We pack food and household goods in our own halls, and lifting cartons onto pallets by hand is hard on our people.
We need a fenced robotic palletizing cell for the end of each packing line; our own fitters will run and repair it.

1. Quantity: 300 cells a year.
2. Cartons arrive singly from the rear on our line, whose roller tops are 790 mm above the floor. They measure from 310 x 385 x 200 mm to 480 x 380 x 200 mm and weigh up to 10 kg.
3. Rated payload is 20 kg, including whatever holds the carton.
4. There must be places for two of our pallets (1300 x 1300 x 145 mm), so that a full one can wait while the next is filled. Hand trucks bring and fetch them at the front.
5. Stacks reach 1.6 m above the floor, with cartons close together.
6. Rate: eight cartons a minute.
7. Floor area is at most 4.3 x 4.3 m, including the infeed and any door's swing. Clear height is 3 m.
8. Mass is at most 1000 kg without pallets and cartons. The hall floor may be drilled.
9. Nobody outside may reach the moving machine or its load (ISO 13857, ISO 13855). A trapped person must be freed without mains power. A stop must not drop a carton.
10. The operator works the controls from outside, at the front.
11. Supplies are 230 V single phase at 16 A, and air at 6 bar. Protection is IP54.
12. A fitter must be able to change any of the robot's drives on site with hand tools, leaving the fence standing.

The maker should have sheet-metal, tube, welding, machining, coating, electronics and assembly shops, with suppliers of castings, forgings, mouldings, extrusions, gears, springs and controls.

The designer's answer:

## What the stack asks of the machine

The worst carton is the small one at a pallet's outer rear corner; at the front the stack begins 70 mm behind the pallet's edge. Its middle lies 1523 mm to the side of the robot's axis and 426 mm along the pallet, or 1574 mm out after the wrist's side offset is taken off. Gripper and carton hang 553 mm below the wrist, and the last carton has to pass over the 1.6 m stack. Eight cartons a minute leave 7.5 s for each.

| Choice | Option | At the brief's limits | Result |
|---|---|---|---|
| Mover | Gantry with rigid mast | 1.45 m stroke above a carton lifted to 1.8 m makes 3.25 m | too high |
| | Arm on the floor frame, shoulder at 367 mm | √(1574² + 1786²) = 2381 mm reach | too long |
| | Arm on a column, shoulder at 1405 mm | √(1574² + 748²) = 1743 mm | chosen, with links of 1020 and 920 mm |
| Bay guard | Hinged gates | a 1.4 m swing makes the cell 5.3 m deep | too deep |
| | Light curtains | no swing | chosen |
| Footing | 10 mm plate under the whole cell | 3.66 x 3.09 x 0.01 x 7850 = 888 kg | leaves too little for the rest |
| | Narrow welded frame, anchored | 750 mm wide between the pallets | chosen |

The arm stands between the pallets and the conveyor enters behind it. Cabinet and sloping desk stand in front of the column, at the back of a niche that the operator reaches from outside. A mesh hood covers the desk.

## Holding 20 kg at full stretch

The payload alone puts 20 x 9.81 x 1.94 = 381 N m on the shoulder, J2. With the links I estimate 750 N m, still to be tested.

A closed, uncooled motor gives about 16 kPa at its air gap for long. J2's stack is 45 mm at a gap of Ø77: 16 kPa x π/2 x 0.077² x 0.045 = 6.7 N m. Through 161:1 at an assumed 78% that is 842 N m. The 30 mm stack that serves J1 and J3 would give 561 N m, so J2 has its own longer motor.

| Axis | Held for long, N m | Motor for long | Gear limits used, average / peak | Speed, °/s |
|---|---|---|---|---|
| J1 | 0, vertical | 422 | 586 / 802 | 100 |
| J2 | 750 (estimate) | 842 | 819 / 1147 | 80 |
| J3 | up to 320 (estimate) | 422 | 586 / 802 | 100 |
| J4 | 20 x 9.81 x 0.15 = 29, plus links | 40 | 52 / 107 | 180 |
| J5, J6 | 0 with the tool plumb | 40 | 52 / 107 | 180 |

J5 can't hold a heavy carton sideways: 16 kg at 0.45 m is 71 N m. The tool therefore stays plumb. J2's brake holds 8 x 161 = 1288 N m.

J1's crossed roller bearing carries J2's torque as tilt. At peak that is 2 x 1147 / 0.135 = 17 kN, against a static rating of about 80 kN. Its running moment, about 850 N m, covers J2's average limit but not its peak. The next gear size doesn't fit the Ø180 foot, so this stays open: either the controller has to hold J2 to 850 N m, which leaves 100 for acceleration, or shoulder and foot have to grow.

For the column I round J2's peak up to 1500 N m to cover the side force of a stop. The 200 x 300 x 8 tube then tilts 0.00014 rad, or 0.26 mm at full reach. Welding warps its top, so the arm sits on a separate faced plate on picked shims.

## Picking cartons that stand 2 mm apart

Clamp jaws have no room between cartons, so the gripper holds from above. Twelve Ø50 cups cover 380 x 240 mm, inside the smallest carton's 385 x 310. At 0.6 bar they pull 12 x 0.00196 m² x 60 kPa = 1.4 kN against the 157 N of a 16 kg carton, the most that the 20 kg rating leaves beside a 4 kg gripper. The valve is open without current and a check valve keeps the vacuum at a stop.

## Keeping people out

Mesh slots are 20 mm, which asks for 120 mm behind them. The pallet's outer edge is 145 mm inside. The hood's slots are 10 mm.

Over 2000 mm panels ISO 13857 would ask up to 600 mm, so the panels end at 2500 mm, which asks 120 mm at most. A 140 mm gap below them would admit an arm, so kick plates close it down to 20 mm above the floor. At the infeed a plate closes the space beside the conveyor and above the cartons. It is open at the bottom, so that its panel passes over the standing conveyor.

Curtains of 14 mm resolution guard the bays. I allow 0.33 s to stop at reduced speed: 1600 x 0.33 = 528 mm, and the pallets begin at 530. Full speed needs 0.6 s and so is allowed only from 960 mm inwards. Two contactors in series and two safe lines take the torque off. A key switch and a 48 V battery let one person push the arm away without mains.

## Leads through turning joints

Harness and 6 mm air tube run through the hollow joints, so no lead hangs outside the arm's links. Each joint has its own drive board. Two slack turns in the forearm let J4 be drawn out until its plugs are free. A 20 A fuse in the elbow protects the wrist's thinner cores.

## Making 300 a year

| Pieces | Material | Process and what it asks |
|---|---|---|
| Fence, base, column | S235 | sawn tube and laser-cut plate, welded, powder coated; holes drilled in jigs |
| Seat and mounting plates | S235 | faced both sides, blackened |
| Cabinet and pedestal sheets, the fence's kick plates, infeed plate and upright caps | DC01, 2 mm | laser-cut, bent at 2 mm inside radius where folded |
| Back plate | galvanised DX51D | laser-cut, left bare |
| Conveyor frame | stainless 304 | laser-cut, bent, sawn |
| Six joint housings | A356 | sand cast with one core each, machined at three ends |
| Arm tubes, arm base, motor housings | 6061 | sawn or turned; the motor housings' seats bored in one chucking |
| Output flanges | 7075 | turned, drilled |
| Rotor shafts, output tubes | 42CrMo4 | turned, ground; tubes hardened for the seal |
| Caps | PC-ABS | moulded, 3 mm walls with 7° draft |
| Cap gaskets | foam | laser-cut |
| Collars, suction bars | 6063 | sawn from profile |

Sand casting suits six different housings at 300 each; six die-casting tools would serve few parts. Reducers, frameless motors, brakes, controls, curtains, rollers, cups and mesh are bought. The shops' hours for 1800 drives a year have to be worked out.

## Getting a drive out again

Each drive is a cartridge, built and checked on the bench, that slides into its housing's mouth. The base is welded and anchored first, then column, seat plate, covers and cabinet. The shoulder follows with its foot, then upper arm, forearm, wrist and gripper. Conveyor and fence come last.

For service, J2's screws are reached through the shoulder's cap, so the upper arm comes off with the shoulder in place. J3's are reached through the elbow's cap. The wrist's links have radial screws. For J1 the shoulder is lifted off with its foot.

## Check against the brief

| Need | Verdict |
|---|---|
| Cartons, 790 mm infeed | height met, roller tops at 790; the way through the infeed plate to be tested: it is 500 mm wide, so a 480 mm carton lying across the conveyor has 10 mm to spare on either side, and catches if it is turned by more than 3°. Nothing guides it yet, so the tunnel has to bring guides |
| 20 kg payload | to be tested; the holding sums cover it with the tool plumb, but J2 and J4 still need a heat run, and J1's bearing doesn't cover J2's peak |
| Two pallets | places met; bringing them in by hand truck, with 4 mm to spare at the inner curtain, to be tested |
| 1.6 m stack | reach met, 1743 of 1940 mm; clearances to be tested |
| Eight a minute | to be tested, with the stops for pallet changes |
| Floor area | met: 3775 x 3868 mm over feet and conveyor, of 4300 x 4300; the cabinet's door swings within the niche |
| 3 m height | met: the tower light ends at 2724 mm, and the arm in working poses at about 2.5 m; straight up it would exceed 3 m, so the controller's safe position limits hold it below 2.9 m |
| 1000 kg | estimated 935 kg, which leaves 65 kg for the guarding still to come; to be weighed |
| Guarding at mesh | reach met: the panels and their kick plates run from at most 20 mm above floor or base to 2500 mm, which asks 120 mm at most, and the pallet is 145 mm inside; their strength is to be tested |
| Guarding at bays | stopping times to be tested, with the later answer of longer curtains, and the reduced speed lowered if they exceed 0.33 s; reaching over and under **missed**: for curtain tops at 1643 and 1783 mm ISO 13855 adds several hundred millimetres, and 2 mm are spare, while their windows begin 238 mm above the floor and let an arm in below. Each bay needs mesh from its curtains up to 2500 mm, and curtains without a blind end, which see from 20 mm above the floor to over a stack raised on its truck |
| Guarding at infeed | **missed**: the plate leaves 220 mm above the rollers for the cartons, which still admits an arm, and a waiting carton may lie only 220 mm inside; the space under the conveyor is open too. It needs a tunnel and a lower plate. The tunnel's length, what keeps a person out of a mouth that passes 200 mm high cartons, and how the lower plate is fitted between the conveyor's legs have to be worked out |
| Freeing a person, holding cartons | provided; to be tested |
| Controls outside | met: the desk is on the niche's side of the mesh, 920 to 1165 mm above the floor |
| Supplies | air not shown: the ejector needs 5 of the 6 bar, and the loss in filter and 6 mm tube has to be worked out; 3400 W stays within 16 A only at a power factor above 0.92, to be tested |
| IP54 | seals provided; to be tested |
| Drive change | provided for every joint; to be tested, once it is settled what holds the heavy upper arm as it comes off |

Trade-offs that are still open:

- Either curtain stops the arm, even for a pallet change in the other bay, because the bays are open to each other behind the pedestal. At eight a minute 84 small cartons fill a pallet in 10.5 minutes, so a guard has to part the bays or a faster cycle make up the pause; the buyer has to say how long cartons may wait.
- A pallet passes the inner curtain with only 4 mm to spare, before the base can guide it. The longer curtains must also stand further off their posts to clear the collars, so the niche has to be narrower.
- J2's motor has 12% in hand, its gear 9%, and J4's margin is thin. The links' share has to be worked out from their weights; if it is larger, they must get lighter or the drives stronger.
- A fence upright would yield at about 700 N at its middle if the mesh carried none of it. It is 40 mm deep, since a 20 mm one would yield at 260 N. A panel's side tubes would yield at about 330 N between their lower two collars, because the curtains leave no room on the gate posts for a collar at mid-height. The sides need that collar too, once the curtains stand further off, and an impact test has to prove the panels.

The model that follows still has the wide niche and the short curtains, no mesh above the curtains, neither tunnel nor lower plate at the infeed and no collars at mid-height. All of these hold up its release, since together they leave ways to the moving arm.

design.py (build123d, millimetres) builds the pieces and their assembly, and ends with product, the parts list, where each made piece names the folder of its shop programs. Its other words: bodies: what moves as one, the first standing still; joins: how the copies of a body hold; joints: a tree, each at 0 in the pose drawn; couples: gears, screws, belts and cables; cables: drawn only; order: each copy with the way it comes from, and how far; show: about six seconds of the product at work; stands: false if it is held, hung or bolted down; mounted: what a wall, door or bench holds; yearly: how many are made in a year; spec: the ratings, loads, sizes and flows of such a product; drives: what moves each axis; tools: tool points with their payload. Part 1 of 6:

FILE: design.py
"""Fenced two-pallet carton palletizing cell: six-axis arm, pedestal, cabinet, roller conveyor and guard fence."""

import math
from collections import defaultdict, namedtuple
from functools import cache

from build123d import *


class Sizes:
    """A set of named sizes."""

    def __init__(self, **sizes):
        self.__dict__.update(sizes)


# ---------------------------------------------------------------- fence
CELL_HALF, CELL_DEPTH, FENCE_H = 1830, 3090, 2500
SIDE_POSTS = (0, 466, 1730, CELL_DEPTH)
INFEED_HALF, INFEED_TOP = 360, 1125
NICHE_HALF, NICHE_DEPTH = 310, 440
POST, POST_WALL, POST_CAP = 50, 2, 4
FOOT_W, FOOT_L, FOOT_T, FOOT_HOLES = 115, 145, 8, (88, 116)
COLLAR, COLLAR_RIB, COLLAR_H, COLLAR_PLAY, COLLAR_SCREW_Z = 62, 71, 44, 1.2, 31  # the play takes a post at the top of its tolerance, and both coats
COLLAR_LEVELS = (143, 1930, 2430)  # the lowest clears the foot's weld on the short posts, and the middle one the curtains
BAR, BAR_WALL, BAR_PLUG, PANEL_BOTTOM, PANEL_INSET = 20, 1.5, 4, 140, 17
UPRIGHT_D, KICK_Z, LEAD_WAY, INFEED_WAY = 40, (20, 146), (70, 132), 1010  # the inner curtains' leads pass the niche's kick plates at this y and z; the cartons' opening ends at the last level
WIRE, MESH_PITCH, HOOD_PITCH = 3, (70, 23), (70, 13)  # round wire drawn square; the slots are closed to 20, and on the hood to 10, for ISO 13857
HOOD_HALF, HOOD_TOP, HOOD_BACK, HOOD_KNEE, HOOD_STRUT = 187, 1640, 795, 680, 700
CURTAIN_BOTTOM, CURTAIN_LONG, CURTAIN_SHORT = 203, 1580, 1440
CURTAIN_W, CURTAIN_D, CURTAIN_GAP, CURTAIN_CAP, CURTAIN_LUG = 35, 35, 4, 35, 9  # the inner curtains stay behind the base's sides, which guide the pallets
TOWER_D, TOWER_STEM, TOWER_FOOT, TOWER_TIER, TOWER_TOP = 42, 104, 22, 31, 5
LAMP_CABLE_Z, LAMP_HOLE = 215, 9
APPROACH, SLOW_STOP, FAST_STOP = 1600, 0.33, 0.6  # ISO 13855: a person's speed, and the seconds from a broken beam to rest at the reduced and at the full speed

# ---------------------------------------------------------------- base, pedestal, cabinet
BASE_HALF, BASE_FRONT, BASE_H, BASE_TUBE, BASE_WALL, DECK_T = 375, 368, 120, 60, 4, 10
BEAM_Y, BEAM_HALF, BEAM_LUGS, LUG_T = 2000, 1600, (-1400, -300, 300, 1400), 12
DECK_TOP = BASE_H + DECK_T
PALLET_STOP, PALLET_STOP_X = (30, 50), 520  # width and height, and place from the pallet's middle
BEARER_W, BEARER_T, COLUMN_BOLT_X, COLUMN_BOLT_Y = 80, 25, 140, (1160, 1520)
SHEET, SHEET_R = 2, 2
STATION_HALF, STATION_TOP = 175, 1165
PEDESTAL_FRONT, PEDESTAL_BACK, SKIRT = 1106, 1570, 52
SOLE_T, CROWN_T = 25, 20
SEAT_HALF, SEAT_BACK, SEAT_PROUD, SEAT_BEVEL, SEAT_CORNER = 115, 1460, 3, 2, 6
SEAT_T, SEAT_SCREW_X, SEAT_SCREW_Y, SEAT_SHIM = 24, 65, (1158, 1330), (13, 40, 1)  # the shims are picked to take up the weldment's warp
COLUMN_W, COLUMN_D, COLUMN_WALL, COLUMN_Y = 200, 300, 8, 1280
COVER_Z, COVER_H, COVER_SCREW_Z, COVER_SCREW_Y = 642, 1022, 494, (1160, 1510)
WINDOW_W, WINDOW_H, WINDOW_Y = 156, 518, 1334
MOUNT, MOUNT_T, MOUNT_BOLTS, ARM_Y = 200, 22, 168, 1212
PLUG_COVER_HALF, PLUG_COVER_Y, PLUG_COVER_H, PLUG_POST, PLUG_NOTCH = 127, (1314, 1458), 86, (100, 1400), (114, 75)
ARM_CABLE_Y, ARM_CABLE_Z, ARM_AIR_X, FIELD_CABLE_Y = 1400, 300, -45, 1062
NARROW_WAY, WIDE_WAY, STEM_WAY, AIR_WAY = 25, 36, 20, 12  # holes for cable bushes
PLINTH, PLINTH_X, PLINTH_SCREW_Y = 30, 150, (500, 1040)
CABINET_FLOOR = DECK_TOP + PLINTH
CABINET_FRONT, CABINET_TOE, CABINET_CHIN, DESK_EDGE = 350, 450, 325, 920
DESK_RUN = STATION_TOP - DESK_EDGE
SCREEN_W, SCREEN_H, SCREEN_AT, BUTTON_AT, BUTTON_X = 300, 230, 195, 40, (-135, -80, 80, 140)
SCREEN_BODY, SCREEN_SEAL, SCREEN_CLAMP_X, CLAMP_W, CLAMP_SCREW = (278, 208, 42), 6, (-100, 0, 100), 14, (7, 16)  # the clamp's screw: how far out it stands, and its length
INLET_Z, INLET_X, ISOLATOR_X, RELEASE_X, PANEL_HOLE = 191, (-100, 0, 100), 20, -35, 22.5
AIR_UNIT, AIR_UNIT_AT, AIR_UNIT_SCREWS = 42, (382, 470), 26  # outside, on the cabinet's left side
VENT, VENT_HOLE, VENT_AT, OUTLET_AT = 150, 125, (927, 1043), (775, 340)
DOOR_HALF, DOOR_Z, DOOR_LAP, HINGE_Z, HINGE_D, LOCK_AT = 160, (350, 895), 20, (440, 805), 12, (-122, 748)
HATCH_Y, HATCH_Z, HATCH_LAP = (485, 1065), (200, 895), 30
SEAL_W, SEAL_T, SEAL_FITTED, STIFFENER_X, STIFFENER_L = 8, 6, 4, -92, 470
BACK_PLATE_Y, BACK_PLATE_Z, BACK_PLATE_GAP, DIN_LEVELS, DIN_L = (495, 1055), (455, 885), 10, (545, 795), 520
CONTROLLER, CONTROLLER_Y, CONTROLLER_SCREWS = (220, 460, 240), 780, (240, 400)
FLOOR_STUDS, DOOR_STUD, HATCH_STUD, STUD_L, LUG_THICK, LUG_EYE = ((-50, 520), (110, 1050)), (100, 430), (1000, 470), 10, 2, 10  # earth studs

# ---------------------------------------------------------------- conveyor, pallets, cartons
CONVEYOR_HALF, CONVEYOR_FRONT, CONVEYOR_L, RAIL_Z, RAIL_T, RAIL_LIP = 232, 2383, 1397, (655, 785), 3, 34
ROLLERS, ROLLER_D, ROLLER_L, ROLLER_PITCH, ROLLER_Y, ROLLER_Z, AXLE_D = 18, 50, 450, 75, 2440, 765, 12
GROOVES, GROOVE_R, BELT_D = (150, 185), 22, 5
LEG, LEG_WALL, LEG_Y, LEG_BOTTOM, TIE_Z, LOW_TIE_Z = 40, 2, (2465, 2980, 3730), 90, 360, 170
LEG_FOOT, LEG_ANCHORS = (50, 130, 6), 100
GUSSET_W, GUSSET_Z, GUSSET_SCREW_Z, GUSSET_SCREWS = 80, (600, 735), 700, 50
STOP_Z, STOP_LEG, STOP_SCREW_Y, STOP_SCREW_Z = (635, 805), 38, 2403, (685, 735)
DRIVE_X, DRIVE_Z, DRIVE_SCREWS, DRIVE_PLATE_T, DRIVE_SHAFT = 128, 460, 64, 5, 12
EYE_Y, EYE_BAR, EYE_SCREW_X, SENSOR_D, SENSOR_L = (2552, 2852), (446, 36), 208, 18, 50
PALLET, PALLET_H, PALLET_DECK, PALLET_X, PALLET_FRONT, PALLET_RUNNERS = 1300, 145, 40, 1028, 530, (245, 170)
CARTON, CARTON_FRONT, CARRIED = (310, 385, 200), 600, (480, 380, 200)

# ---------------------------------------------------------------- arm
SHOULDER_H, UPPER_ARM, FOREARM = 215, 1020, 920
UPPER_ARM_SIDE, FOREARM_SIDE, WRIST_SIDE = 192, -5, 150
YAW, LIFT, DROP = 162, 61, 50
SEAM = 1
UPPER_TUBE, FORE_TUBE, TUBE_SKIM, BOND, SPIGOT_SCREW = (110, 4), (90, 3), 1, 0.2, 12  # the tubes' ends are bored out by the skim
BASE_D, BASE_BORE, BASE_PCD = 180, 120, 152
BASE_PLUG_Z, BASE_FLAT, BASE_FLAT_H, AIR_SEAT = 28, 85, 58, (20, 1)  # the flat for the connector, and the spot face for the air port
PLUG_THREAD, PLUG_BORE, PLUG_FLANGE, PLUG_SCREWS, PLUG_BACK, PLUG_DROP, PLUG_RING = 40, 36, (55, 4), 42, 12, 40, (38, 2)  # round power connector M40, size 1.5
AIR_STUD, AIR_SPOUT = 30, (20, 18)  # the air port's thread, and its spout's length and level
SLIP, LOOSE, GLUE, BEARING_FIT, PILOT_FIT, PLATE_FIT = 0.05, 0.12, 0.04, 0.014, 0.02, 0.03
PRESS, HUB_PRESS, PLUG_PRESS, SEAL_PRESS = 0.02, 0.06, 0.08, 0.3
DOWEL_PLAY = 0.2  # of a dowel that only clocks a piece, which a pilot or another dowel locates
GASKET, GASKET_FITTED, CAP_SPACER, HATCH_SPACER, CAP_WALL = 3, 2, (3.2, 5), (5.3, 10), 3  # foam is drawn at its free thickness, and spacers set its squeeze
BEARING_W, SHIM, END_PLAY, TAIL_BEARING_W = 7, 0.8, 0.02, 4  # the shim is picked for this end play of the rotor
PILLARS, NOTCHES, TAIL_SCREWS, TAIL_PILOT, LEAD_BUSH, LINER = (60, 180, 300), (0, 120, 240), (85, 205, 325), 1.5, (2, 4), 0.4
SEAL_LEAD = (0.5, 2)  # depth and length of the taper that leads the output tube into its lip seal
BOARD_T, BOARD_SPACER, READ_HEAD, READ_GAP = 1.6, (3.2, 6, 3), (4, 8, 1.2), 0.4
SWITCH_ROW, HEAT_PAD = 30, (14, 40, 3.5)  # the large board's switches, and the pad under them at its free thickness
LINK_BORE, SPOT_FACE = 68, (17.5, 2)  # the web by which a link is bolted to its output flange


def motor_sizes(**sizes):
    """A motor's sizes, and the levels that follow from them, measured from the gear's mounting face toward the output."""
    m = Sizes(**sizes)
    m.plate_back = -1 - m.plate
    m.core_front = m.plate_back - 1 - m.coil
    m.core_back = m.core_front - m.core
    m.wall = m.core_back - m.coil - 1
    m.back = m.wall - 10
    m.tail_end = m.back - m.kit.brake_l - 5
    m.rings = m.tail_end - 4
    m.reader = m.rings - READ_GAP - READ_HEAD[2] - BOARD_T
    m.tail_back = m.reader - m.kit.tail_wall
    m.board = m.tail_back - BOARD_SPACER[2] - BOARD_T
    return m


def long_motor(short, core):
    """The same frame with a longer stack; bearing, brake, encoders and board behind it are the short motor's, set back."""
    return motor_sizes(**{**vars(short), "tag": f"{short.tag} long", "core": core, "setback": core - short.core})


# Bearings, brakes, encoders and boards come in two sizes; window: the cutter's diameter, and the radius and the angles of its path
HEAVY = Sizes(tag="large", bearing=(40, 44, 52), seat=48, tail=36, flats=33, way=28, tube=(26.9, 22.3), neck=25, hub=60, brake_d=96, brake_l=20, brake_pcd=84, brake_screw=4,
              inner_seal=(25, 32, 4), tail_bearing=(25, 27, 32), tail_cup=(114, 134), tail_wall=7, tail_pcd=123, tail_screw=(4, 40, 6), window=(20, 53, -18, 44), reader_pcd=80,
              post_pcd=110, board_d=120, notch=(22, 10), lead=7, lead_r=52, cable=8, pitch=7.2, plug_h=22)
LIGHT = Sizes(tag="small", bearing=(25, 28.8, 37), seat=30, tail=22, flats=20.5, way=17, tube=(16, 13), neck=15, hub=43, brake_d=54, brake_l=14, brake_pcd=46, brake_screw=3,
              inner_seal=(15, 21, 3), tail_bearing=(15, 16.9, 21), tail_cup=(57, 72), tail_wall=5, tail_pcd=64, tail_screw=(3, 35, 5), window=(14, 27, -14, 38), reader_pcd=49,
              post_pcd=64, board_d=72, notch=(15, 7), lead=3, lead_r=30.8, cable=5, pitch=5, plug_h=15)
# Sockets on a drive board: share of its radius, angle
SOCKETS = {"in": (0.72, 88), "out": (0.76, 272), "motor": (0.72, 153), "brake": (0.76, 207), "encoder": (0.45, 240), "gauge": (0.43, 276), "monitor": (0.37, 204)}
SIGNAL_PLUG, BUS_SIGNALS, SIGNAL_ROW, PIN_HOLE = (1.5, 4, 5), (2, 5), 3.5, {7.2: 3.5, 5: 2, 2: 0.9, 1.5: 0.7}
# Frameless motors
MOTOR_130 = motor_sizes(tag="130", d=130, bore=78, core=30, setback=0, coil=6, housing=140, flange=8, plate=5, nose=(34, 50), tube_end=66, kit=HEAVY)
MOTOR_130_LONG = long_motor(MOTOR_130, core=45)  # J2 holds the arm out; its motor is wound for the same torque an ampere as the short one
MOTOR_68 = motor_sizes(tag="68", d=68, bore=39, core=14, setback=0, coil=4, housing=74, flange=4, plate=3, nose=(17, 28), tube_end=39, kit=LIGHT)
# Strain-wave gears of the hat type with a crossed roller bearing; screws: count, thread, length; pin and dowel: diameter and length
GEAR_45 = Sizes(size=45, ratio=160, d=190, length=58, hat=5, ring=31, cup=114, spline=155, pcd=178, screws=(18, 6, 60), out_pcd=138, out_screws=(12, 8, 25), pin=(4, 20),
                seal=13, flange=19, flange_d=184, dish=LINK_BORE, link=(18, 8, 30), link_pcd=168, link_gap=60, web=12, dowel=(6, 14), dowel_pcd=138, dowel_at=90, ledge=23, motor=MOTOR_130_LONG)
GEAR_40 = Sizes(size=40, ratio=120, d=170, length=53, hat=5, ring=28, cup=102, spline=135, pcd=158, screws=(12, 6, 55), out_pcd=122, out_screws=(16, 6, 25), pin=(4, 20),
                seal=12, flange=22, flange_d=135, dish=LINK_BORE, link=(12, 8, 30), link_pcd=96, link_gap=0, web=15, dowel=(6, 14), dowel_pcd=96, dowel_at=0, ledge=21, motor=MOTOR_130)
GEAR_20 = Sizes(size=20, ratio=100, d=90, length=32, hat=3, ring=17, cup=51, spline=70, pcd=83, screws=(12, 3, 30), out_pcd=62, out_screws=(16, 3, 16), pin=(3, 12),
                seal=7, flange=12, flange_d=70, dish=34, link=None, dowel=(5, 12), dowel_pcd=49, dowel_at=0, ledge=12, motor=MOTOR_68)
RADIALS = (8, 4, 7)  # the wrist's links have no way in for a driver, and are held by radial screws: count, thread, and length in the flange
RADIAL_L = 10  # their heads are let into the link's wall, so that each cone seats close to the flange
HUB_SCREWS, HUB_PCD = (3, 4, 10), 92  # J2's flange is wider than its seal and goes on last, so a hub of its own holds the output tube
TOOL_FLANGE_T, TOOL_PCD, TOOL_PILOT = 15, 50, 31.5  # ISO 9409-1-50-4-M6

# Cast housings. The barrel lies along z with its cap toward +z, the branch along x; outlines are (radius, length).
# Each end is ("seat", gear) for a drive, ("socket", gear) for an output flange or ("spigot", tube) for an arm tube.
SHOULDER = Sizes(r=108, mouth=-111, rim=88, slant=10, cap_h=50, ribs=0, reach=130, front=("socket", GEAR_45), side=("seat", GEAR_40),
                 barrel=[(100, -111), (100, -62), (108, -50)], room=[(LINK_BORE / 2, -96), (LINK_BORE / 2, -78), (94, -78), (94, -58), (101, -46)],
                 branch=[(90, 40), (90, 130)], hollow=None, window=None, blend=0)
LOWER_BARREL = Sizes(r=100, mouth=-80, rim=78, slant=12, cap_h=55, ribs=9, reach=200, front=("seat", GEAR_45), side=("spigot", UPPER_TUBE),
                     barrel=[(100, -80)], room=[(93, 8)], branch=[(76, 0), (76, 124), (72, 131), (60, 139), (55, 152)],
                     hollow=[(69, 0), (69, 122), (42, 144)], window=(44, 36), blend=3)
UPPER_BARREL = Sizes(r=90, mouth=-72, rim=85, slant=10, cap_h=48, ribs=8, reach=230, front=("seat", GEAR_40), side=("spigot", UPPER_TUBE),
                     barrel=[(90, -72)], room=[(84.5, 9)], branch=[(68, 0), (68, 113), (66, 115), (59, 152), (55, 182)],
                     hollow=[(62.5, 0), (62.5, 105), (53, 152), (43, 174)], window=(44, 37), blend=3)
ELBOW = Sizes(r=80, mouth=-124, rim=83, slant=10, cap_h=46, ribs=8, reach=185, front=("socket", GEAR_40), side=("spigot", FORE_TUBE),
              barrel=[(75, -124), (75, -100), (69, -92), (69, -72), (80, -62)], room=[(LINK_BORE / 2, -106), (LINK_BORE / 2, -85), (63.5, -85), (63.5, -68), (75, -57)],
              branch=[(56, 0), (56, 110), (48, 126), (45, 142)], hollow=[(51, 0), (51, 108), (35, 134)], window=None, blend=4)
WRIST = Sizes(r=48, mouth=-62, rim=42, slant=10, cap_h=33, ribs=4, reach=114, front=("seat", GEAR_20), side=("socket", GEAR_20),
              barrel=[(48, -62)], room=[(43.5, -15)], branch=[(42, 0), (42, 58), (48, 88), (48, 114)],
              hollow=[(37, 0), (37, 60), (41, 86), (20, 94), (20, 105)], window=(30, 14), blend=3)
HAND = Sizes(r=48, mouth=-85, rim=46, slant=0, cap_h=4, ribs=0, reach=87, front=("seat", GEAR_20), side=("socket", GEAR_20),
             barrel=[(48, -85)], room=[(43.5, -38)], branch=[(40, 0), (40, 87)], hollow=[(34, 0), (34, 61), (20, 67), (20, 78)], window=None, blend=3)
ROLL_D, ROLL_L, ROLL_SPIGOT, ROLL_SCREWS = 96, 52, 36, 12
CORE_FILLET, FUSE_HOLDER, FUSE_X, FUSE_POLES = 2.5, (14, 32, 20), 21, 10

# ---------------------------------------------------------------- gripper
STEM_D, STEM_L, STEM_FLANGE_D, STEM_FLANGE_T = 32, 160, 63, 8
STEM_FILLET, STEM_FOOT_D, STEM_FOOT_PCD, STEM_DOWEL_PCD, DRIVER_WAY = 3, 72, 56, 60, 11
CARRIER, CARRIER_SCREWS, CARRIER_WINDOW, PORT_WINDOW, PORT_WINDOW_Y = (280, 230, 6), (-125, 0, 125), (88, 84), (92, 44), 85
SUCTION_BAR, SUCTION_Y = (400, 40, 30), 95
SUCTION_WALL, SUCTION_PAD, BAR_END = 2, (18, 11), 3
CUPS, CUP_PITCH, CUP_D, CUP_H = 6, 66, 50, 40
EJECTOR, EJECTOR_X, PORT_X = (70, 90, 45), 85, 66

# ---------------------------------------------------------------- threads and screws
PITCH = {3: 0.5, 4: 0.7, 5: 0.8, 6: 1, 8: 1.25, 10: 1.5, 12: 1.75, 16: 2, 18: 1, 22: 1.5, 40: 1.5}
CLEAR = {3: 3.4, 4: 4.5, 5: 5.5, 6: 6.6, 8: 9, 10: 11, 12: 13.5, 16: 17.5}
CAP_HEAD = {3: 5.5, 4: 7, 5: 8.5, 6: 10, 8: 13, 10: 16, 12: 18, 16: 24}
COUNTERBORE = {3: 6, 4: 8, 5: 9.5, 6: 11, 8: 14, 10: 17.5, 12: 20}
BUTTON_HEAD = {3: (5.7, 1.65), 4: (7.6, 2.2), 5: (9.5, 2.75), 6: (10.5, 3.3), 8: (14, 4.4)}
RIVET_NUT = (7, 8, 10)  # M5: body, head, length
NUT = {5: (8, 4.7), 6: (10, 5.2), 18: (24, 4)}  # across flats, height
SUNK_HEAD, SUNK_BELOW, POINT = 2.24, 0.3, math.tan(math.radians(31))
SINK_RIM = 1  # what a deep countersink leaves of the point of the drill that made its way

LOW = (Align.CENTER, Align.CENTER, Align.MIN)
HIGH = (Align.CENTER, Align.CENTER, Align.MAX)
UP, DOWN = Vector(0, 0, 1), Vector(0, 0, -1)
X, Y = Vector(1, 0, 0), Vector(0, 1, 0)

# A hole: kind is "drill", "tap" or "ream"; sink is a countersink's diameter, bore a counterbore's diameter and depth; with both, the countersink lies that deep.
Bore = namedtuple("Bore", "at along d depth kind blind sink bore", defaults=("drill", False, 0, None))


def polar(r, angle, z=0):
    return Vector(r * math.cos(math.radians(angle)), r * math.sin(math.radians(angle)), z)


def angles(count, first=0):
    return [first + 360 / count * k for k in range(count)]


def grid(w, l, z=0):
    return [Vector(i * w / 2, j * l / 2, z) for i in (-1, 1) for j in (-1, 1)]


def turned(frame, way):
    """A direction of that frame, seen from outside it."""
    return (frame * Pos(Vector(way))).position - frame.position


def spot(frame, *point):
    return (frame * Pos(Vector(*point))).position


def facing(at, way):
    return Plane(Vector(at), z_dir=Vector(way)).location


def moved(frame, holes):
    return [h._replace(at=spot(frame, h.at), along=turned(frame, h.along)) for h in holes]


def chamfered(points):
    """An outline whose corners (r, z, chamfer) are broken."""
    out = []
    for k, p in enumerate(points):
        if len(p) == 2:
            out.append(p)
            continue
        for q in (points[k - 1], points[(k + 1) % len(points)]):
            share = p[2] / math.dist(p[:2], q[:2])
            out.append((p[0] + (q[0] - p[0]) * share, p[1] + (q[1] - p[1]) * share))
    return out


def outline(points, plane=Plane.XZ):
    with BuildSketch(plane) as sketch:
        with BuildLine():
            Polyline(*chamfered(points), close=True)
        make_face()
    return sketch.sketch


def band(inner, outer, z0, z1):
    """The section of a ring, from its diameters."""
    return [(inner / 2, z0), (outer / 2, z0), (outer / 2, z1), (inner / 2, z1)]


def solid_of(points):
    """A profile closed along its axis."""
    return [(0, points[0][1]), *points, (0, points[-1][1])]


def hexagon(across, z):
    with BuildSketch(Plane.XY.offset(z)) as sketch:
        RegularPolygon(across / 2, 6, major_radius=False)
    return sketch.sketch


def rounded(w, l, r, plane=Plane.XY):
    with BuildSketch(plane) as sketch:
        RectangleRounded(w, l, r)
    return sketch.sketch


def core_d(hole):
    """The drill that goes before a tap or a reamer."""
    if hole.kind == "tap":
        return round(hole.d - PITCH[hole.d] + 0.01, 1)
    return round(hole.d - 0.2, 1) if hole.kind == "ream" else hole.d


def drilled_depth(hole):
    """How deep a blind hole has its drill's full diameter."""
    return hole.depth + {"tap": 2 * PITCH.get(hole.d, 0), "ream": 0.5, "drill": 0}[hole.kind]


@cache
def hole_shape(d, depth, kind, blind, sink, bore):
    hole, r = Bore(None, None, d, depth, kind), d / 2
    points = [(r, 0)]
    if sink:
        points = [(sink / 2 + 1, 1), (r, r - sink / 2)]
    if bore:
        points = [(bore[0] / 2, 0), (bore[0] / 2, -bore[1]), (r, -bore[1])]
    if bore and sink:
        points = [(bore[0] / 2, 0), (bore[0] / 2, SINK_RIM * (POINT - 1) - bore[1]), (sink / 2 - SINK_RIM, -SINK_RIM - bore[1]), (r, r - sink / 2 - bore[1])]
    points.append((r, -depth))
    core, deep = core_d(hole) / 2, drilled_depth(hole)
    end = [(core, -depth), (core, -deep), (0, -deep - core * POINT)] if blind else [(0, -depth)]
    with BuildPart() as tool:
        revolve(outline(list(dict.fromkeys([(0, points[0][1]), *points, *end]))), Axis.Z)
    return tool.part


def drill(holes):
    """Cuts the holes out of the piece that is being built."""
    add([facing(h.at, -h.along) * hole_shape(*h[2:]) for h in holes], mode=Mode.SUBTRACT)


def bolt_circle(pcd, places, z, along, *hole, **more):
    return [Bore(polar(pcd / 2, a, z), along, *hole, **more) for a in places]


def radial(r, z, places, *hole, **more):
    return [Bore(polar(r, a, z), -polar(1, a), *hole, **more) for a in places]


def one_close(holes):
    """Of two dowel holes the first stays reamed and locates; the second is drilled with play."""
    second = [h for h in holes if h.kind == "ream"][1]
    return [h._replace(d=h.d + DOWEL_PLAY, kind="drill") if h is second else h for h in holes]


def sunk(d):
    return round(SUNK_HEAD * d + 2 * SUNK_BELOW, 1)


def box_section(w, h, wall, plane=Plane.XY):
    with BuildSketch(plane) as sketch:
        RectangleRounded(w, h, box_radius(wall))
        RectangleRounded(w - 2 * wall, h - 2 * wall, box_radius(wall) - wall, mode=Mode.SUBTRACT)
    return sketch.sketch


def box_radius(wall):
    return 1.5 * wall


def folded(corners, t, r, plane):
    """The section of bent sheet whose right-hand face runs through the corners."""
    corners = [Vector(*c) for c in corners]
    ways = [(b - a).normalized() for a, b in zip(corners, corners[1:])]
    lefts = [UP.cross(w) for w in ways]
    inner = [corners[0] + lefts[0] * t, *(c + (a + b) * t / (1 + a.dot(b)) for c, a, b in zip(corners[1:], lefts, lefts[1:])), corners[-1] + lefts[-1] * t]
    with BuildSketch(plane) as sketch:
        with BuildLine():
            Polyline(*corners, *inner[::-1], close=True)
        make_face()
        for k in range(1, len(corners) - 1):
            left = ways[k - 1].cross(ways[k]).Z > 0
            for corner, radius in ((corners[k], r + t * left), (inner[k], r + t * (not left))):
                fillet(sketch.vertices().sort_by_distance(corner)[0], radius)
    return sketch.sketch


# ================================================================ standard parts
@cache
def make_screw(kind, d, length):
    r, tip = d / 2, min(0.12 * d, 0.6)
    shank = [(0, -length), (r, -length, tip)]
    head_d, head_h = {"Cap": (CAP_HEAD.get(d), d), "Button": BUTTON_HEAD.get(d), "Countersunk": (SUNK_HEAD * d, 0), "Set": (d, 0), "Hex": (1.6 * d, 0.64 * d)}[kind]
    head = {"Cap": [(r, 0), (head_d / 2, 0), (head_d / 2, head_h, d / 10), (0, head_h)],
            "Button": [(r, 0), (head_d / 2, 0), (head_d / 2, 0.15 * head_h), (0.45 * head_d, 0.4 * head_h), (0.33 * head_d, 0.8 * head_h), (0.22 * head_d, head_h), (0, head_h)],
            "Countersunk": [(r, r - head_d / 2), (head_d / 2, 0), (0, 0)]}.get(kind, [(r, 0), (0, 0)])
    with BuildPart() as screw:
        revolve(outline(shank + head), Axis.Z)
        if kind == "Hex":
            extrude(hexagon(head_d, 0), head_h)
        else:
            key, deep = {"Cap": (0.8, 0.55), "Button": (0.62, 0.35), "Countersunk": (0.62, 0.42), "Set": (0.5, 0.6)}[kind]
            extrude(hexagon(key * d, head_h), -deep * d, mode=Mode.SUBTRACT)
    return screw.part


@cache
def make_dowel(d, length):
    with BuildPart() as dowel:
        revolve(outline([(0, 0), (d / 2, 0, d / 10), (d / 2, length, d / 10), (0, length)]), Axis.Z)
    return dowel.part


@cache
def make_standoff(d, length):
    with BuildPart() as standoff:
        extrude(hexagon(1.6 * d, 0), length)
        Cylinder(d / 2, standoff_stud(d), align=HIGH)
        with Locations((0, 0, length)):
            Hole(d / 2, standoff_stud(d) + 0.5)
    return standoff.part


def standoff_stud(d):
    return 1.5 * d


@cache
def make_ring(inner, outer, length):
    with BuildPart() as ring:
        revolve(outline(band(inner, outer, 0, length)), Axis.Z)
    return ring.part


@cache
def make_tube(length, w, h, wall, start=0, end=0):
    """Box tube along z from 0; start and end are mitres."""
    with BuildPart() as tube:
        extrude(box_section(w, h, wall, Plane.XY.offset(-w * bool(start))), length + w * (bool(start) + bool(end)))
        for z, mitre, keep in ((0, start, Keep.TOP), (length, end, Keep.BOTTOM)):
            if mitre:
                split(bisect_by=Plane((0, 0, z), z_dir=(-math.tan(math.radians(mitre)), 0, 1)), keep=keep)
    return tube.part


@cache
def make_tube_plug(w, wall, top, depth=18, hole=0):
    with BuildPart() as plug:
        extrude(rounded(w, w, box_radius(wall)), top)
        chamfer(plug.faces().sort_by(Axis.Z)[-1].edges(), top / 3)
        extrude(rounded(w - 2 * wall + PLUG_PRESS, w - 2 * wall + PLUG_PRESS, box_radius(wall) - wall), -depth)  # its ribs are left off
        with Locations((0, 0, -depth)):
            Box(w - 2 * wall - 5, w - 2 * wall - 5, depth - 8 * bool(hole), align=LOW, mode=Mode.SUBTRACT)
        if hole:
            Cylinder(hole / 2, 3 * depth, mode=Mode.SUBTRACT)
    return plug.part


@cache
def make_nut(d, insert=0):
    """insert: the height of a nylon locking ring."""
    across, height = NUT[d]
    with BuildPart() as nut:
        extrude(hexagon(across, 0), height)
        if insert:
            revolve(outline([(d / 2, height), (across / 2 - 0.3, height), (across / 2 - 1, height + insert), (d / 2, height + insert)]), Axis.Z)
        Cylinder(d / 2, 3 * height, mode=Mode.SUBTRACT)
    return nut.part


@cache
def make_bush(hole, length):
    """A flanged rubber bush that lines a cable hole."""
    r, wall = (hole + PLUG_PRESS) / 2, 1.5
    with BuildPart() as bush:
        revolve(outline([(r - wall, -length), (r, -length, 0.5), (r, 0), (r + 2, 0), (r + 2, wall), (r - wall, wall, 0.5)]), Axis.Z)
    return bush.part


# ================================================================ joint cartridges
# All are built about z, the gear's mounting face at 0 and the output toward +z.
def gear_screw_angles(g):
    return angles(g.screws[0], 180 / g.screws[0])


def radial_angles():
    return angles(RADIALS[0], 180 / RADIALS[0])


def link_angles(g):
    """In the shoulder the screws stand round J1's drive, so that a straight driver reaches each through the cap."""
    return [a for a in angles(g.link[0], 180 / g.link[0]) if g.link_gap < a < 360 - g.link_gap]


def pin_hole(g, z, along, play, *hole, **more):
    """One pin lines up the holes of gear, motor housing and casting."""
    return bolt_circle(g.pcd, [0], z, along, g.pin[0] + play, *hole, **more)


def output_screw_angles(g):
    return angles(g.out_screws[0], 180 / g.out_screws[0])


def gear_holes(g, z, depth):
    return bolt_circle(g.pcd, gear_screw_angles(g), z, DOWN, CLEAR[g.screws[1]], depth)


def spline_holes(g):
    _, d, length = g.out_screws
    return bolt_circle(g.out_pcd, output_screw_angles(g), g.length, DOWN, d, length - g.flange + d + 2)


@cache
def make_flexspline(g):
    """The recess behind its diaphragm is the pilot for the motor."""
    r, pilot = g.cup / 2, g.motor.housing / 2
    with BuildPart() as flexspline:
        revolve(outline([(r, g.hat / 2), (pilot, g.hat / 2), (pilot, 0, 0.3), (g.d / 2 - SLIP / 2, 0), (g.d / 2 - SLIP / 2, g.hat), (r + 0.6, g.hat),
                         (r + 0.6, g.length - 3), (r, g.length - 3)]), Axis.Z)
        drill(gear_holes(g, g.hat, g.hat) + pin_hole(g, 0, UP, DOWEL_PLAY, g.hat))
    return flexspline.part


def raceway(g, play):
    """The line on which the crossed rollers run."""
    r, z, roller = g.spline / 2 + play, g.hat + g.ring / 2, g.ring / 6
    return [(r, z - roller), (r + roller, z), (r, z + roller)]


@cache
def make_outer_ring(g):
    r, top, outer = g.spline / 2 + 0.1, g.hat + g.ring, g.d / 2 - SLIP / 2
    with BuildPart() as ring:
        revolve(outline([(r, g.hat), *raceway(g, 0.1), (r, top), (outer, top, 0.5), (outer, g.hat)]), Axis.Z)
        drill(gear_holes(g, top, g.ring) + pin_hole(g, g.hat, UP, DOWEL_PLAY, g.hat))
    return ring.part


@cache
def make_inner_ring(g):
    top = g.hat + g.ring + 1
    with BuildPart() as ring:
        revolve(outline([(g.cup / 2 + 2, g.hat + 1), (g.spline / 2, g.hat + 1), *raceway(g, 0), (g.spline / 2, top), (g.cup / 2 + 2, top)]), Axis.Z)
    return ring.part


@cache
def make_circular_spline(g):
    r, back = g.cup / 2, g.hat + g.ring + 1
    with BuildPart() as spline:
        revolve(outline([(r + 0.7, back), (g.spline / 2, back), (g.spline / 2, g.length, 0.5), (r + 2, g.length), (r + 2, g.length - 2.5), (r + 0.7, g.length - 2.5)]), Axis.Z)
        drill(spline_holes(g))
    return spline.part


@cache
def make_wave_generator(g):
    bore, r, back, front = (g.motor.kit.bearing[0] - 1) / 2, g.cup / 2 - 0.1, g.motor.nose[0], g.length - 3
    race, web = front - g.size / 3, (back + front) / 2
    with BuildPart() as generator:
        revolve(outline([(bore, back), (bore + 4, back), (bore + 4, web), (r - 6, web), (r - 6, race), (r, race), (r, front), (r - 2, front), (r - 2, front - 1),
                         (r - 5, front - 1), (r - 5, front), (bore, front)]), Axis.Z)
    return generator.part


@cache
def make_torque_gauge(g):
    with BuildPart() as gauge:
        revolve(outline(band(g.cup + 1, g.motor.d - 2, g.hat / 2 - 0.4, g.hat / 2)), Axis.Z)
    return gauge.part


@cache
def make_seal(g):
    """A flat ram presses it flush with the housing's mouth, which sets it square and clear of the gear's screws."""
    r0, r1, front = g.spline / 2 - SEAL_PRESS, (g.d + SEAL_PRESS) / 2, g.length - SEAM
    back = front - g.seal
    with BuildPart() as seal:
        revolve(outline([(r1, back), (r1, front), (r0 + 0.6, front), (r0, front - 3), (r0, front - 4), (r0 + 1, back + 1), (r0 + 3, back + 1), (r0 + 3, front - 2),
                         (r1 - 2, front - 2), (r1 - 2, back)]), Axis.Z)
    return seal.part


@cache
def make_inner_seal(kit):
    """Sits in the rotor shaft's nose and runs on the output tube, so that the gear's grease stays out of the hollow shaft."""
    bore, outside, width = kit.inner_seal
    r0, r1 = (bore - SEAL_PRESS) / 2, (outside + SEAL_PRESS) / 2
    with BuildPart() as seal:
        revolve(outline([(r0 + 0.8, 0), (r1, 0, 0.3), (r1, width), (r1 - 1, width), (r1 - 1, 1), (r0 + 1.5, 1), (r0 + 0.8, width), (r0, width - 0.8)]), Axis.Z)
    return seal.part


@cache
def make_bearing_ring(sizes, width, inner):
    """The balls and their cage are drawn as one with the outer ring."""
    bore, shoulder, outside = [d / 2 for d in sizes]
    r, mid, deep = shoulder + (0 if inner else 0.1), width / 2, width / 10
    race = [(r, 0), (r, mid - 2 * deep), (r - deep, mid - deep), (r - deep, mid + deep), (r, mid + 2 * deep), (r, width)]
    seat = bore if inner else outside
    with BuildPart() as ring:
        revolve(outline([*race, (seat, width, 0.3), (seat, 0, 0.3)]), Axis.Z)
    return ring.part


@cache
def make_stator(m):
    width, depth = 0.2 * m.bore, (m.d - m.bore) / 2 - 6
    with BuildPart() as stator:
        revolve(outline(band(m.bore, m.d, m.core_back, m.core_front)), Axis.Z)
        with BuildSketch(Plane.XY.offset(m.core_back - m.coil)):
            with PolarLocations(m.bore / 2 + 1 + depth / 2, 12, 15):
                RectangleRounded(depth, width, width / 4)
        extrude(amount=m.core + 2 * m.coil)
        with Locations(polar(m.d / 2 - 2, NOTCHES[1], m.core_back)):  # groove for the gauge's lead
            Cylinder(3, m.core, align=LOW, mode=Mode.SUBTRACT)
    return stator.part


@cache
def make_rotor(m):
    with BuildPart() as rotor:
        revolve(outline(band(m.kit.seat, m.bore - 1, m.core_back, m.core_front)), Axis.Z)
        with Locations((0, 0, m.core_back)), PolarLocations(m.bore / 2 - 0.5, 14):
            Box(3, 1.5, m.core, align=LOW, mode=Mode.SUBTRACT)
    return rotor.part


def motor_spigot(g):
    return g.hat / 2 - 0.3


def motor_housing_section(g):
    """A spigot centres it in the gear, and a boss on its back centres the tail housing."""
    m = g.motor
    r, race, spigot, boss = m.d / 2 + GLUE / 2, m.kit.bearing[2] / 2, (m.housing - PILOT_FIT) / 2, (m.kit.tail_cup[0] - SLIP) / 2
    floor, foot = m.wall - BEARING_W - SHIM - END_PLAY, m.back + TAIL_PILOT
    return [(race - 2.5, m.back), (boss, m.back, 0.3), (boss, foot), (m.housing / 2, foot, 0.5), (m.housing / 2, -m.flange), ((g.d - LOOSE) / 2, -m.flange, 0.5), ((g.d - LOOSE) / 2, 0, 0.3),
            (spigot, 0), (spigot, motor_spigot(g), 0.3), (m.d / 2 + 1, motor_spigot(g), 0.3), (m.d / 2 + 1, m.plate_back), (r, m.plate_back, 0.3), (r, m.core_back),
            (m.d / 2 - 1, m.core_back), (m.d / 2 - 1, m.wall), (race, m.wall, 0.3), (race, floor), (race - 2.5, floor)]


def motor_housing_holes(g):
    m, kit = g.motor, g.motor.kit
    d, foot = kit.tail_screw[0], m.back + TAIL_PILOT
    return [*gear_holes(g, 0, m.flange), *pin_hole(g, 0, DOWN, -PRESS, m.flange, "ream"),
            *bolt_circle(kit.tail_pcd, TAIL_SCREWS, foot, UP, d, *((m.wall - foot, "tap") if kit is HEAVY else (6, "tap", True))),
            *bolt_circle(kit.brake_pcd, angles(3, 30), m.back, UP, kit.brake_screw, 7, "tap", True)]


def gauge_r(m):
    """The gauge's lead runs straight through plate, stator and back wall at this radius."""
    return m.d / 2 - 3.5


def lead_holes(m):
    """The leads are threaded with their bare crimp contacts, which click into the plugs' shells afterwards."""
    return [Bore(polar(r, angle, z), UP, d, m.wall - z) for r, angle, d in ((m.kit.lead_r, NOTCHES[2], m.kit.lead + 1), (gauge_r(m), NOTCHES[1], LEAD_BUSH[0] + 1))
            for z in [m.back + TAIL_PILOT * (2 * r > m.kit.tail_cup[0])]]


@cache
def make_motor_housing(g):
    with BuildPart() as housing:
        revolve(outline(motor_housing_section(g)), Axis.Z)
        drill(motor_housing_holes(g) + lead_holes(g.motor))
    return housing.part


def bearing_plate_section(m):
    """It slides onto its shoulder and is held by retaining compound, so that the thin spigot round it keeps its size; the bearing's outer ring slides in.
    Its lip takes the wave generator's pull; the push goes through the rear bearing and its shim into the motor housing."""
    race, r, lip = m.kit.bearing[2] / 2, m.d / 2 + 1 - PLATE_FIT / 2, m.plate_back + BEARING_W
    return [(race, m.plate_back, 0.3), (r, m.plate_back, 0.3), (r, -1), (m.kit.hub / 2, -1), (m.kit.hub / 2, lip + 2, 0.5), (race - 2, lip + 2), (race - 2, lip), (race, lip)]


def bearing_plate_holes(m):
    return bolt_circle(2 * gauge_r(m), NOTCHES[1:2], -1, DOWN, LEAD_BUSH[1], m.plate)


@cache
def make_bearing_plate(m):
    with BuildPart() as plate:
        revolve(outline(bearing_plate_section(m)), Axis.Z)
        drill(bearing_plate_holes(m))
    return plate.part


@cache
def make_lead_bush(length):
    with BuildPart() as bush:
        revolve(outline(band(LEAD_BUSH[0], LEAD_BUSH[1] + PLUG_PRESS, 0, -length)), Axis.Z)
    return bush.part


@cache
def make_shaft_bush(kit):
    """Lines and rounds off each mouth of the output tube, where the harness twists."""
    r, outer = kit.tube[1] / 2, (kit.neck + 1) / 2
    with BuildPart() as bush:
        revolve(outline([(r - LINER, -8), (r + PLUG_PRESS / 2, -8, 0.2), (r + PLUG_PRESS / 2, 0), (outer, 0), (outer, 2), (r - LINER, 2)]), Axis.Z)
        fillet(bush.edges().filter_by(GeomType.CIRCLE).group_by(Axis.Z)[-1].sort_by(SortBy.RADIUS)[0], 1.5)
    return bush.part


def rotor_shaft_section(m):
    kit = m.kit
    journal, shoulder, seat, collar = (kit.bearing[0] + BEARING_FIT) / 2, kit.bearing[1] / 2 - 0.4, (kit.seat - GLUE) / 2, kit.seat / 2 + 1.5
    tail, nose = (kit.tail - GLUE) / 2, (kit.bearing[0] - 1 + HUB_PRESS) / 2
    seal, floor = kit.inner_seal[1] / 2, m.nose[1] - kit.inner_seal[2]
    return [(kit.way / 2, m.tail_end), (tail, m.tail_end, 0.4), (tail, m.back - 2), (journal, m.back - 2, 0.4), (journal, m.wall), (shoulder, m.wall), (shoulder, m.core_back - 3),
            (collar, m.core_back - 3), (collar, m.core_back), (seat, m.core_back), (seat, m.core_front + 1, 0.4), (shoulder, m.core_front + 1), (shoulder, m.plate_back),
            (journal, m.plate_back), (journal, m.nose[0]), (nose, m.nose[0]), (nose, m.nose[1], 0.4), (seal, m.nose[1], 0.3), (seal, floor), (kit.way / 2, floor)]


@cache
def make_rotor_shaft(m):
    with BuildPart() as shaft:
        revolve(outline(rotor_shaft_section(m)), Axis.Z)
        with Locations((0, 0, m.back - 2)), GridLocations(m.kit.flats + 10, 0, 2, 1):  # two flats drive the brake's hub
            Box(10, m.kit.tail, m.back - 2 - m.tail_end, align=HIGH, mode=Mode.SUBTRACT)
    return shaft.part


def output_tube_section(m):
    """One hard, ground diameter from end to end, so that the inner seal's lip meets nothing but the taper at the tail."""
    bore, r = m.kit.tube[1] / 2, (m.kit.neck - GLUE) / 2
    return [(bore, m.board), (r - SEAL_LEAD[0], m.board), (r, m.board + SEAL_LEAD[1]), (r, m.tube_end, 0.3), (bore, m.tube_end)]


@cache
def make_output_tube(m):
    with BuildPart() as tube:
        revolve(outline(output_tube_section(m)), Axis.Z)
    return tube.part


def has_hub(g):
    return g.flange_d > g.spline


def tube_socket(g):
    """The bore that takes the output tube's end, from the front to the back."""
    seat, way, end = g.motor.kit.neck / 2, g.motor.kit.tube[1] / 2, g.motor.tube_end
    return [(way, end + 2, 0.5), (way, end), (seat, end), (seat, g.length - 2, 0.3)]


def output_hub_section(g):
    """It centres the flange on the circular spline."""
    pilot = g.cup / 2 + 2 - SLIP / 2
    return [*tube_socket(g), (pilot, g.length - 2, 0.3), (pilot, g.motor.tube_end + 2, 0.3)]


def output_hub_holes(g):
    return bolt_circle(HUB_PCD, angles(HUB_SCREWS[0]), g.motor.tube_end + 2, DOWN, HUB_SCREWS[1], 7, "tap", True)


@cache
def make_output_hub(g):
    with BuildPart() as hub:
        revolve(outline(output_hub_section(g)), Axis.Z)
        drill(output_hub_holes(g))
    return hub.part


def output_flange_section(g, tool=False):
    r, recess, floor = (g.flange_d - (LOOSE if g.link else SLIP)) / 2, g.cup / 2 + 2, g.motor.tube_end + 2
    front = g.length + (TOOL_FLANGE_T if tool else g.flange)
    dish = (TOOL_PILOT if tool else g.dish) / 2
    back = [(recess, floor), (recess, g.length, 0.3)] if has_hub(g) else [*tube_socket(g), (recess - SLIP / 2, g.length - 2, 0.3), (recess - SLIP / 2, g.length)]
    return [*back, (r, g.length, 0.3), (r, front, 0.5), (dish, front, 0.5), (dish, floor)]


def hub_screw_holes(g):
    count, d, _ = HUB_SCREWS
    front = g.length + g.flange
    return bolt_circle(HUB_PCD, angles(count), front, DOWN, CLEAR[d], front - g.motor.tube_end - 2, bore=(COUNTERBORE[d], d + 0.5)) if has_hub(g) else []


def output_flange_holes(g, tool=False):
    d = g.out_screws[1]
    t = TOOL_FLANGE_T if tool else g.flange
    holes = bolt_circle(g.out_pcd, output_screw_angles(g), g.length + t, DOWN, CLEAR[d], t, bore=(COUNTERBORE[d], d + 0.5 + t - g.flange))
    if tool:
        return holes + bolt_circle(TOOL_PCD, angles(4, 22.5), g.length + t, DOWN, 6, 10, "tap", True) + bolt_circle(TOOL_PCD, [67.5], g.length + t, DOWN, 6, 7, "ream", True)
    holes += bolt_circle(g.dowel_pcd, angles(2, g.dowel_at), g.length + t, DOWN, g.dowel[0] - PRESS, g.dowel[1] / 2 + 0.5, "ream", True)
    if g.link:
        _, d, length = g.link
        thread = length - g.web + 2
        return holes + bolt_circle(g.link_pcd, link_angles(g), g.length + t, DOWN, d, min(thread, t), "tap", thread < t) + hub_screw_holes(g)
    _, d, length = RADIALS
    return holes + radial((g.spline - SLIP) / 2, g.length + t / 2, radial_angles(), d, length + 2, "tap", True)


@cache
def make_output_flange(g, tool=False):
    with BuildPart() as flange:
        revolve(outline(output_flange_section(g, tool)), Axis.Z)
        drill(output_flange_holes(g, tool))
    return flange.part

def brake_screws(kit):
    """The brake's screw holes, from its back; its face is at z = 0."""
    grip = {3: 10.5, 4: 14.5}[kit.brake_screw]
    return bolt_circle(kit.brake_pcd, angles(3, 30), -kit.brake_l, UP, CLEAR[kit.brake_screw], kit.brake_l, bore=(CAP_HEAD[kit.brake_screw] + 0.5, kit.brake_l - grip))


@cache
def make_brake_body(kit):
    bore, slot, r = kit.tail / 2 + 4, kit.brake_pcd / 2 - 4, kit.brake_d / 2
    with BuildPart() as brake:
        revolve(outline([(bore, 0), (r, 0), (r, -kit.brake_l, 0.5), (bore, -kit.brake_l), (bore, -5.2), (slot, -5.2), (slot, -1.8), (bore, -1.8)]), Axis.Z)
        drill(brake_screws(kit))
    return brake.part


@cache
def make_brake_disc(kit):
    bore, r = kit.tail / 2, kit.brake_pcd / 2 - 4.5
    with BuildPart() as disc:
        revolve(outline(solid_of([(r, -2), (r, -5), (bore + 3, -5), (bore + 3, -kit.brake_l - 1)])), Axis.Z)
        with BuildSketch():
            Circle(bore + GLUE)
            Rectangle(kit.flats + LOOSE, 2 * kit.tail, mode=Mode.INTERSECT)
        extrude(amount=-kit.brake_l - 1, mode=Mode.SUBTRACT)
    return disc.part


@cache
def make_motor_code_ring(kit):
    bore, r = kit.tail / 2, kit.tail / 2 + 10
    with BuildPart() as ring:
        revolve(outline([(bore, 0), (bore, 4), (bore + 3, 4), (bore + 3, 2), (r, 2), (r, -4), (bore + 5, -4), (bore + 5, 0)]), Axis.Z)
    return ring.part


@cache
def make_output_code_ring(m):
    """Its hub butts the tail bearing's inner ring, which sets its gap to the read head."""
    bore, hub, r = m.kit.neck / 2, m.kit.tail_bearing[1] / 2, m.kit.tail / 2 + 4
    with BuildPart() as ring:
        revolve(outline([(bore, m.reader), (hub, m.reader), (hub, m.rings), (r, m.rings), (r, m.rings + 3), (bore, m.rings + 3)]), Axis.Z)
    return ring.part


def tail_housing_section(m):
    kit = m.kit
    (bore, outer), race, foot = [d / 2 for d in kit.tail_cup], (kit.tail_bearing[2] - BEARING_FIT) / 2, m.back + TAIL_PILOT
    floor = m.reader - TAIL_BEARING_W
    return [(race - 1.5, m.tail_back), (outer, m.tail_back, 0.5), (outer, foot, 0.5), (bore, foot, 0.3), (bore, m.reader), (race, m.reader, 0.3), (race, floor), (race - 1.5, floor)]


def tail_housing_holes(m):
    """For its own screws, the drive board's and the encoder board's."""
    kit, height = m.kit, m.back + TAIL_PILOT - m.tail_back
    d, length, thread = kit.tail_screw
    return [*bolt_circle(kit.tail_pcd, TAIL_SCREWS, m.tail_back, UP, CLEAR[d], height, bore=(COUNTERBORE[d], height - length + thread)),
            *bolt_circle(kit.post_pcd, PILLARS, m.tail_back, UP, 3, 7, "tap", kit is LIGHT), *bolt_circle(kit.reader_pcd, PILLARS, m.tail_back, UP, 3, kit.tail_wall, "tap")]


@cache
def make_tail_housing(m):
    """Bridges the brake, holds the output tube's bearing and both boards, and leads the drive's heat into the motor housing; the leads lie between its three legs."""
    cutter, r, start, end = m.kit.window
    with BuildPart() as housing:
        revolve(outline(tail_housing_section(m)), Axis.Z)
        with BuildSketch(Plane.XY.offset(m.tail_back)):
            for a in NOTCHES:
                with BuildLine():
                    CenterArc((0, 0), r, a + start, end - start)
                    Polyline(polar(r, a + end), polar(2 * r, a + end), polar(2 * r, a + start), polar(r, a + start))
                make_face()
            offset(amount=cutter / 2)
        extrude(amount=m.back + TAIL_PILOT - m.tail_back, dir=UP, mode=Mode.SUBTRACT)
        drill(tail_housing_holes(m))
    return housing.part


@cache
def make_heat_pad():
    with BuildPart() as pad:
        Box(*HEAT_PAD, align=LOW)
    return pad.part


@cache
def make_fuse_holder():
    w, l, h = FUSE_HOLDER
    with BuildPart() as holder:
        extrude(rounded(w, l, 2), h)
        with Locations((0, 0, h)):
            Box(4, 11, 4, align=LOW)
    return holder.part


def board_outline(kit):
    width, depth = kit.notch
    with BuildSketch() as sketch:
        Circle(kit.board_d / 2)
        Circle(kit.neck / 2 + 1.5, mode=Mode.SUBTRACT)
        with PolarLocations(kit.board_d / 2, len(NOTCHES), NOTCHES[0]):
            RectangleRounded(2 * depth, width, 2, mode=Mode.SUBTRACT)
        with PolarLocations(kit.post_pcd / 2, len(PILLARS), PILLARS[0]):
            Circle(1.6, mode=Mode.SUBTRACT)
    return sketch.sketch


@cache
def make_drive_board(kit):
    with BuildPart() as board:
        extrude(board_outline(kit), BOARD_T)
        drill([Bore(spot(socket_place(kit, use), x, y, 0), DOWN, PIN_HOLE[pitch], BOARD_T) for use in POWER_SOCKETS for x, y, pitch in socket_pins(kit, use)])
    return board.part


@cache
def make_encoder_board(kit):
    """One head faces the output's code ring and one the motor's; each has its own circuit, supply and lead."""
    with BuildPart() as board:
        with BuildSketch():
            Circle(kit.reader_pcd / 2 + 3.5)
            Circle(kit.neck / 2 + 1.5, mode=Mode.SUBTRACT)
            with PolarLocations(kit.reader_pcd / 2, len(PILLARS), PILLARS[0]):
                Circle(1.6, mode=Mode.SUBTRACT)
        extrude(amount=BOARD_T)
        with Locations((kit.tail / 2 + 1.5, 0, BOARD_T), (-kit.tail / 2 - 7.5, 0, BOARD_T)):
            Box(*READ_HEAD, align=LOW)
    return board.part


POWER_SOCKETS = ("in", "out", "motor")


def socket_sizes(kit, use):
    """Pitch, poles, height, and the width that a bus plug's row of signal poles adds."""
    if use not in POWER_SOCKETS:
        return *SIGNAL_PLUG, 0
    return (kit.pitch, 3, kit.plug_h, 0) if use == "motor" else (kit.pitch, 2, kit.plug_h, SIGNAL_ROW)


def socket_body(kit, use):
    pitch, poles, height, row = socket_sizes(kit, use)
    return pitch + 2 + row, pitch * poles + 1.5, height


def socket_pins(kit, use):
    """Each pin's place and pitch."""
    pitch, poles, _, row = socket_sizes(kit, use)
    rows = [(row / 2, pitch, poles)] + [(-pitch / 2 - 1, *BUS_SIGNALS)] * bool(row)
    return [(x, (k - (count - 1) / 2) * step, step) for x, step, count in rows for k in range(count)]


def socket_place(kit, use):
    share, angle = SOCKETS[use]
    return Pos(polar(share * kit.board_d / 2, angle, BOARD_T)) * Rot(0, 0, angle)


@cache
def make_socket(kit, use):
    """A keyed plug in its socket, standing on the board."""
    w, l, h = socket_body(kit, use)
    with BuildPart() as socket:
        Box(w, l, h, align=LOW)
        with Locations((w / 2, 0, h / 2)):
            Box(1.5, l / 4, h / 2, align=LOW)
    return socket.part


# ================================================================ arm housings
def rim_plane(h, lift=0):
    """The face on which the cap sits."""
    s = math.radians(h.slant)
    return Plane((0, 0, h.rim), x_dir=(math.cos(s), 0, math.sin(s)), z_dir=(-math.sin(s), 0, math.cos(s))).offset(lift)


def front_plane(h):
    return Plane((0, 0, h.mouth), x_dir=X, z_dir=DOWN)


def side_plane(h):
    return Plane((h.reach, 0, 0), x_dir=DOWN, z_dir=X)


def rim_width(h):
    return 10 if h.r < 60 else 13


def cap_screw_points(h):
    return [polar(h.r - 5.5, a) for a in angles(3)]


def end_steps(end):
    """The bores behind an end face: (radius, depth)."""
    kind, g = end
    if kind == "seat":
        floor = g.length - SEAM + g.motor.flange
        return [(g.d / 2, floor), (g.motor.housing / 2 + 0.5, floor + g.ledge)]
    return [(g.flange_d / 2, g.flange)] if kind == "socket" else []


def tube_bore(tube):
    return tube[0] - 2 * tube[1] + TUBE_SKIM


def spigot_r(tube, play=BOND):
    return (tube_bore(tube) - play) / 2


def tube_screws(tube):
    """Thread and length of the screws through an arm tube."""
    return (5, 12) if tube is UPPER_TUBE else (3, 8)


def end_holes(end, r, wall=0):
    """The holes of an end, whose face is z = 0 and looks to +z; r is its outer radius."""
    kind, g = end
    if kind == "seat":
        _, d, length = g.screws
        floor = -end_steps(end)[0][1]
        return [*bolt_circle(g.pcd, gear_screw_angles(g), floor, DOWN, d, length - g.hat - g.ring - g.motor.flange + 2 * PITCH[d], "tap", True),
                *pin_hole(g, floor, DOWN, DOWEL_PLAY, g.pin[0] + 1, blind=True)]
    if kind == "socket":
        dowels = bolt_circle(g.dowel_pcd, angles(2, g.dowel_at), -g.flange, DOWN, g.dowel[0] + DOWEL_PLAY, g.dowel[1] / 2 + 0.5, blind=True)
        if g.link:
            return bolt_circle(g.link_pcd, link_angles(g), -g.flange, DOWN, CLEAR[g.link[1]], g.web) + dowels
        _, d, length = RADIALS
        ring = r - g.spline / 2
        return radial(r, -g.flange / 2, radial_angles(), CLEAR[d], ring + 1, sink=sunk(d), bore=(sunk(d), ring + length - RADIAL_L - SUNK_BELOW)) + dowels
    return radial(spigot_r(g), -SPIGOT_SCREW, angles(6, 30), tube_screws(g)[0], wall + 1, "tap")


def link_seats(g):
    """Where the heads of a link's screws bear, behind its socket."""
    return [polar(g.link_pcd / 2, a, -g.flange - g.web) for a in link_angles(g)]


def spot_faces(h):
    (kind, g), deep = h.front, SPOT_FACE[1] + CORE_FILLET
    return moved(front_plane(h).location, [Bore(p + DOWN * deep, UP, SPOT_FACE[0], deep) for p in link_seats(g)]) if kind == "socket" else []


def housing_holes(h):
    """The holes of the barrel's mouth, of the branch and of the rim."""
    wall = spigot_r(h.side[1]) - h.hollow[-1][0] if h.side[0] == "spigot" else 0
    return (moved(front_plane(h).location, end_holes(h.front, h.barrel[0][0])), moved(side_plane(h).location, end_holes(h.side, h.branch[-1][0], wall)),
            moved(rim_plane(h).location, [Bore(p, DOWN, 3, 7.5, "tap", True) for p in cap_screw_points(h)]))


def branch_outline(points):
    return outline([(x, r) for r, x in solid_of(points)])


def housing_outside(h, more=0):
    """The outer body; more lengthens each of its three ends."""
    with BuildPart() as body:
        revolve(outline(solid_of([(h.barrel[0][0], h.mouth - more), *h.barrel[1:], (h.r, h.rim + h.r)])), Axis.Z)
        split(bisect_by=rim_plane(h, more), keep=Keep.BOTTOM)
        branch = h.branch if h.side[0] == "spigot" else h.branch[:-1]
        revolve(branch_outline([*branch, (h.branch[-1][0], h.reach + more)]), Axis.X)
        if h.blend:
            r = h.branch[0][0]
            fillet([e for e in body.edges() if all(abs(math.hypot(p.X, p.Y) - h.r) < 0.01 and abs(math.hypot(p.Y, p.Z) - r) < 0.01 for p in (e @ 0.3, e @ 0.7))], h.blend)
    return body.part


def housing_room(h, stock=0, more=1):
    """The room inside; stock is what is left on its bores, and it runs on by more at each end."""
    with BuildPart() as room:
        revolve(outline(solid_of([*h.room, (h.room[-1][0], h.rim + h.r)])), Axis.Z)
        split(bisect_by=rim_plane(h, -rim_width(h)), keep=Keep.BOTTOM)
        ends = room.faces().filter_by(GeomType.PLANE).sort_by(Axis.Z)
        fillet((ends if len(h.room) == 1 else ends[1:]).edges(), CORE_FILLET)
        with BuildPart():  # the opening under the cap
            with Locations((0, 0, h.room[-1][1] + 5)):
                Cylinder(h.r - rim_width(h), 3 * h.r, align=LOW)
            split(bisect_by=rim_plane(h, more), keep=Keep.BOTTOM)
        if h.side[0] == "seat":
            split(bisect_by=Plane.YZ.offset(h.reach - end_steps(h.side)[1][1]), keep=Keep.BOTTOM)
        if h.hollow:
            with BuildPart():  # the branch
                tail = [(h.hollow[-1][0], h.reach + more)] if h.side[0] == "spigot" else []
                revolve(branch_outline([*h.hollow, *tail]), Axis.X)
                if h.window:  # the barrel's wall runs on under the branch, with a window for the cables
                    Cylinder(h.r + 1, 4 * h.r, mode=Mode.SUBTRACT)
                    with Locations((h.r - 2, 0, h.window[1])):
                        Cylinder(h.window[0] / 2, 0.5 * h.r, rotation=(0, 90, 0))
        for end, plane in ((h.front, front_plane(h)), (h.side, side_plane(h))):
            if steps := end_steps(end):
                (r, floor), lead = steps[0], [] if stock else [(steps[0][0] + 0.5, 0), (steps[0][0], -0.5)]
                points = [(r - stock + 0.5 * (not stock), more), *lead, (r - stock, stock - floor)]
                if len(steps) > 1:
                    points += [(steps[1][0] - stock, stock - floor), (steps[1][0] - stock, -steps[1][1] - 1)]
                revolve(plane * outline(solid_of(points)), Axis(plane.origin, plane.z_dir))
    return room.part


@cache
def make_housing(h):
    with BuildPart() as housing:
        add(housing_outside(h))
        add(housing_room(h), mode=Mode.SUBTRACT)
        if h.side[0] == "spigot":
            r, root = spigot_r(h.side[1]), h.branch[-1][1]
            revolve(outline([(root, r), (h.reach - 0.5, r), (h.reach + 1, r - 1.5), (h.reach + 1, r + 9), (root, r + 9)]), Axis.X, mode=Mode.SUBTRACT)
        drill([hole for holes in (*housing_holes(h), spot_faces(h)) for hole in holes])
    return housing.part
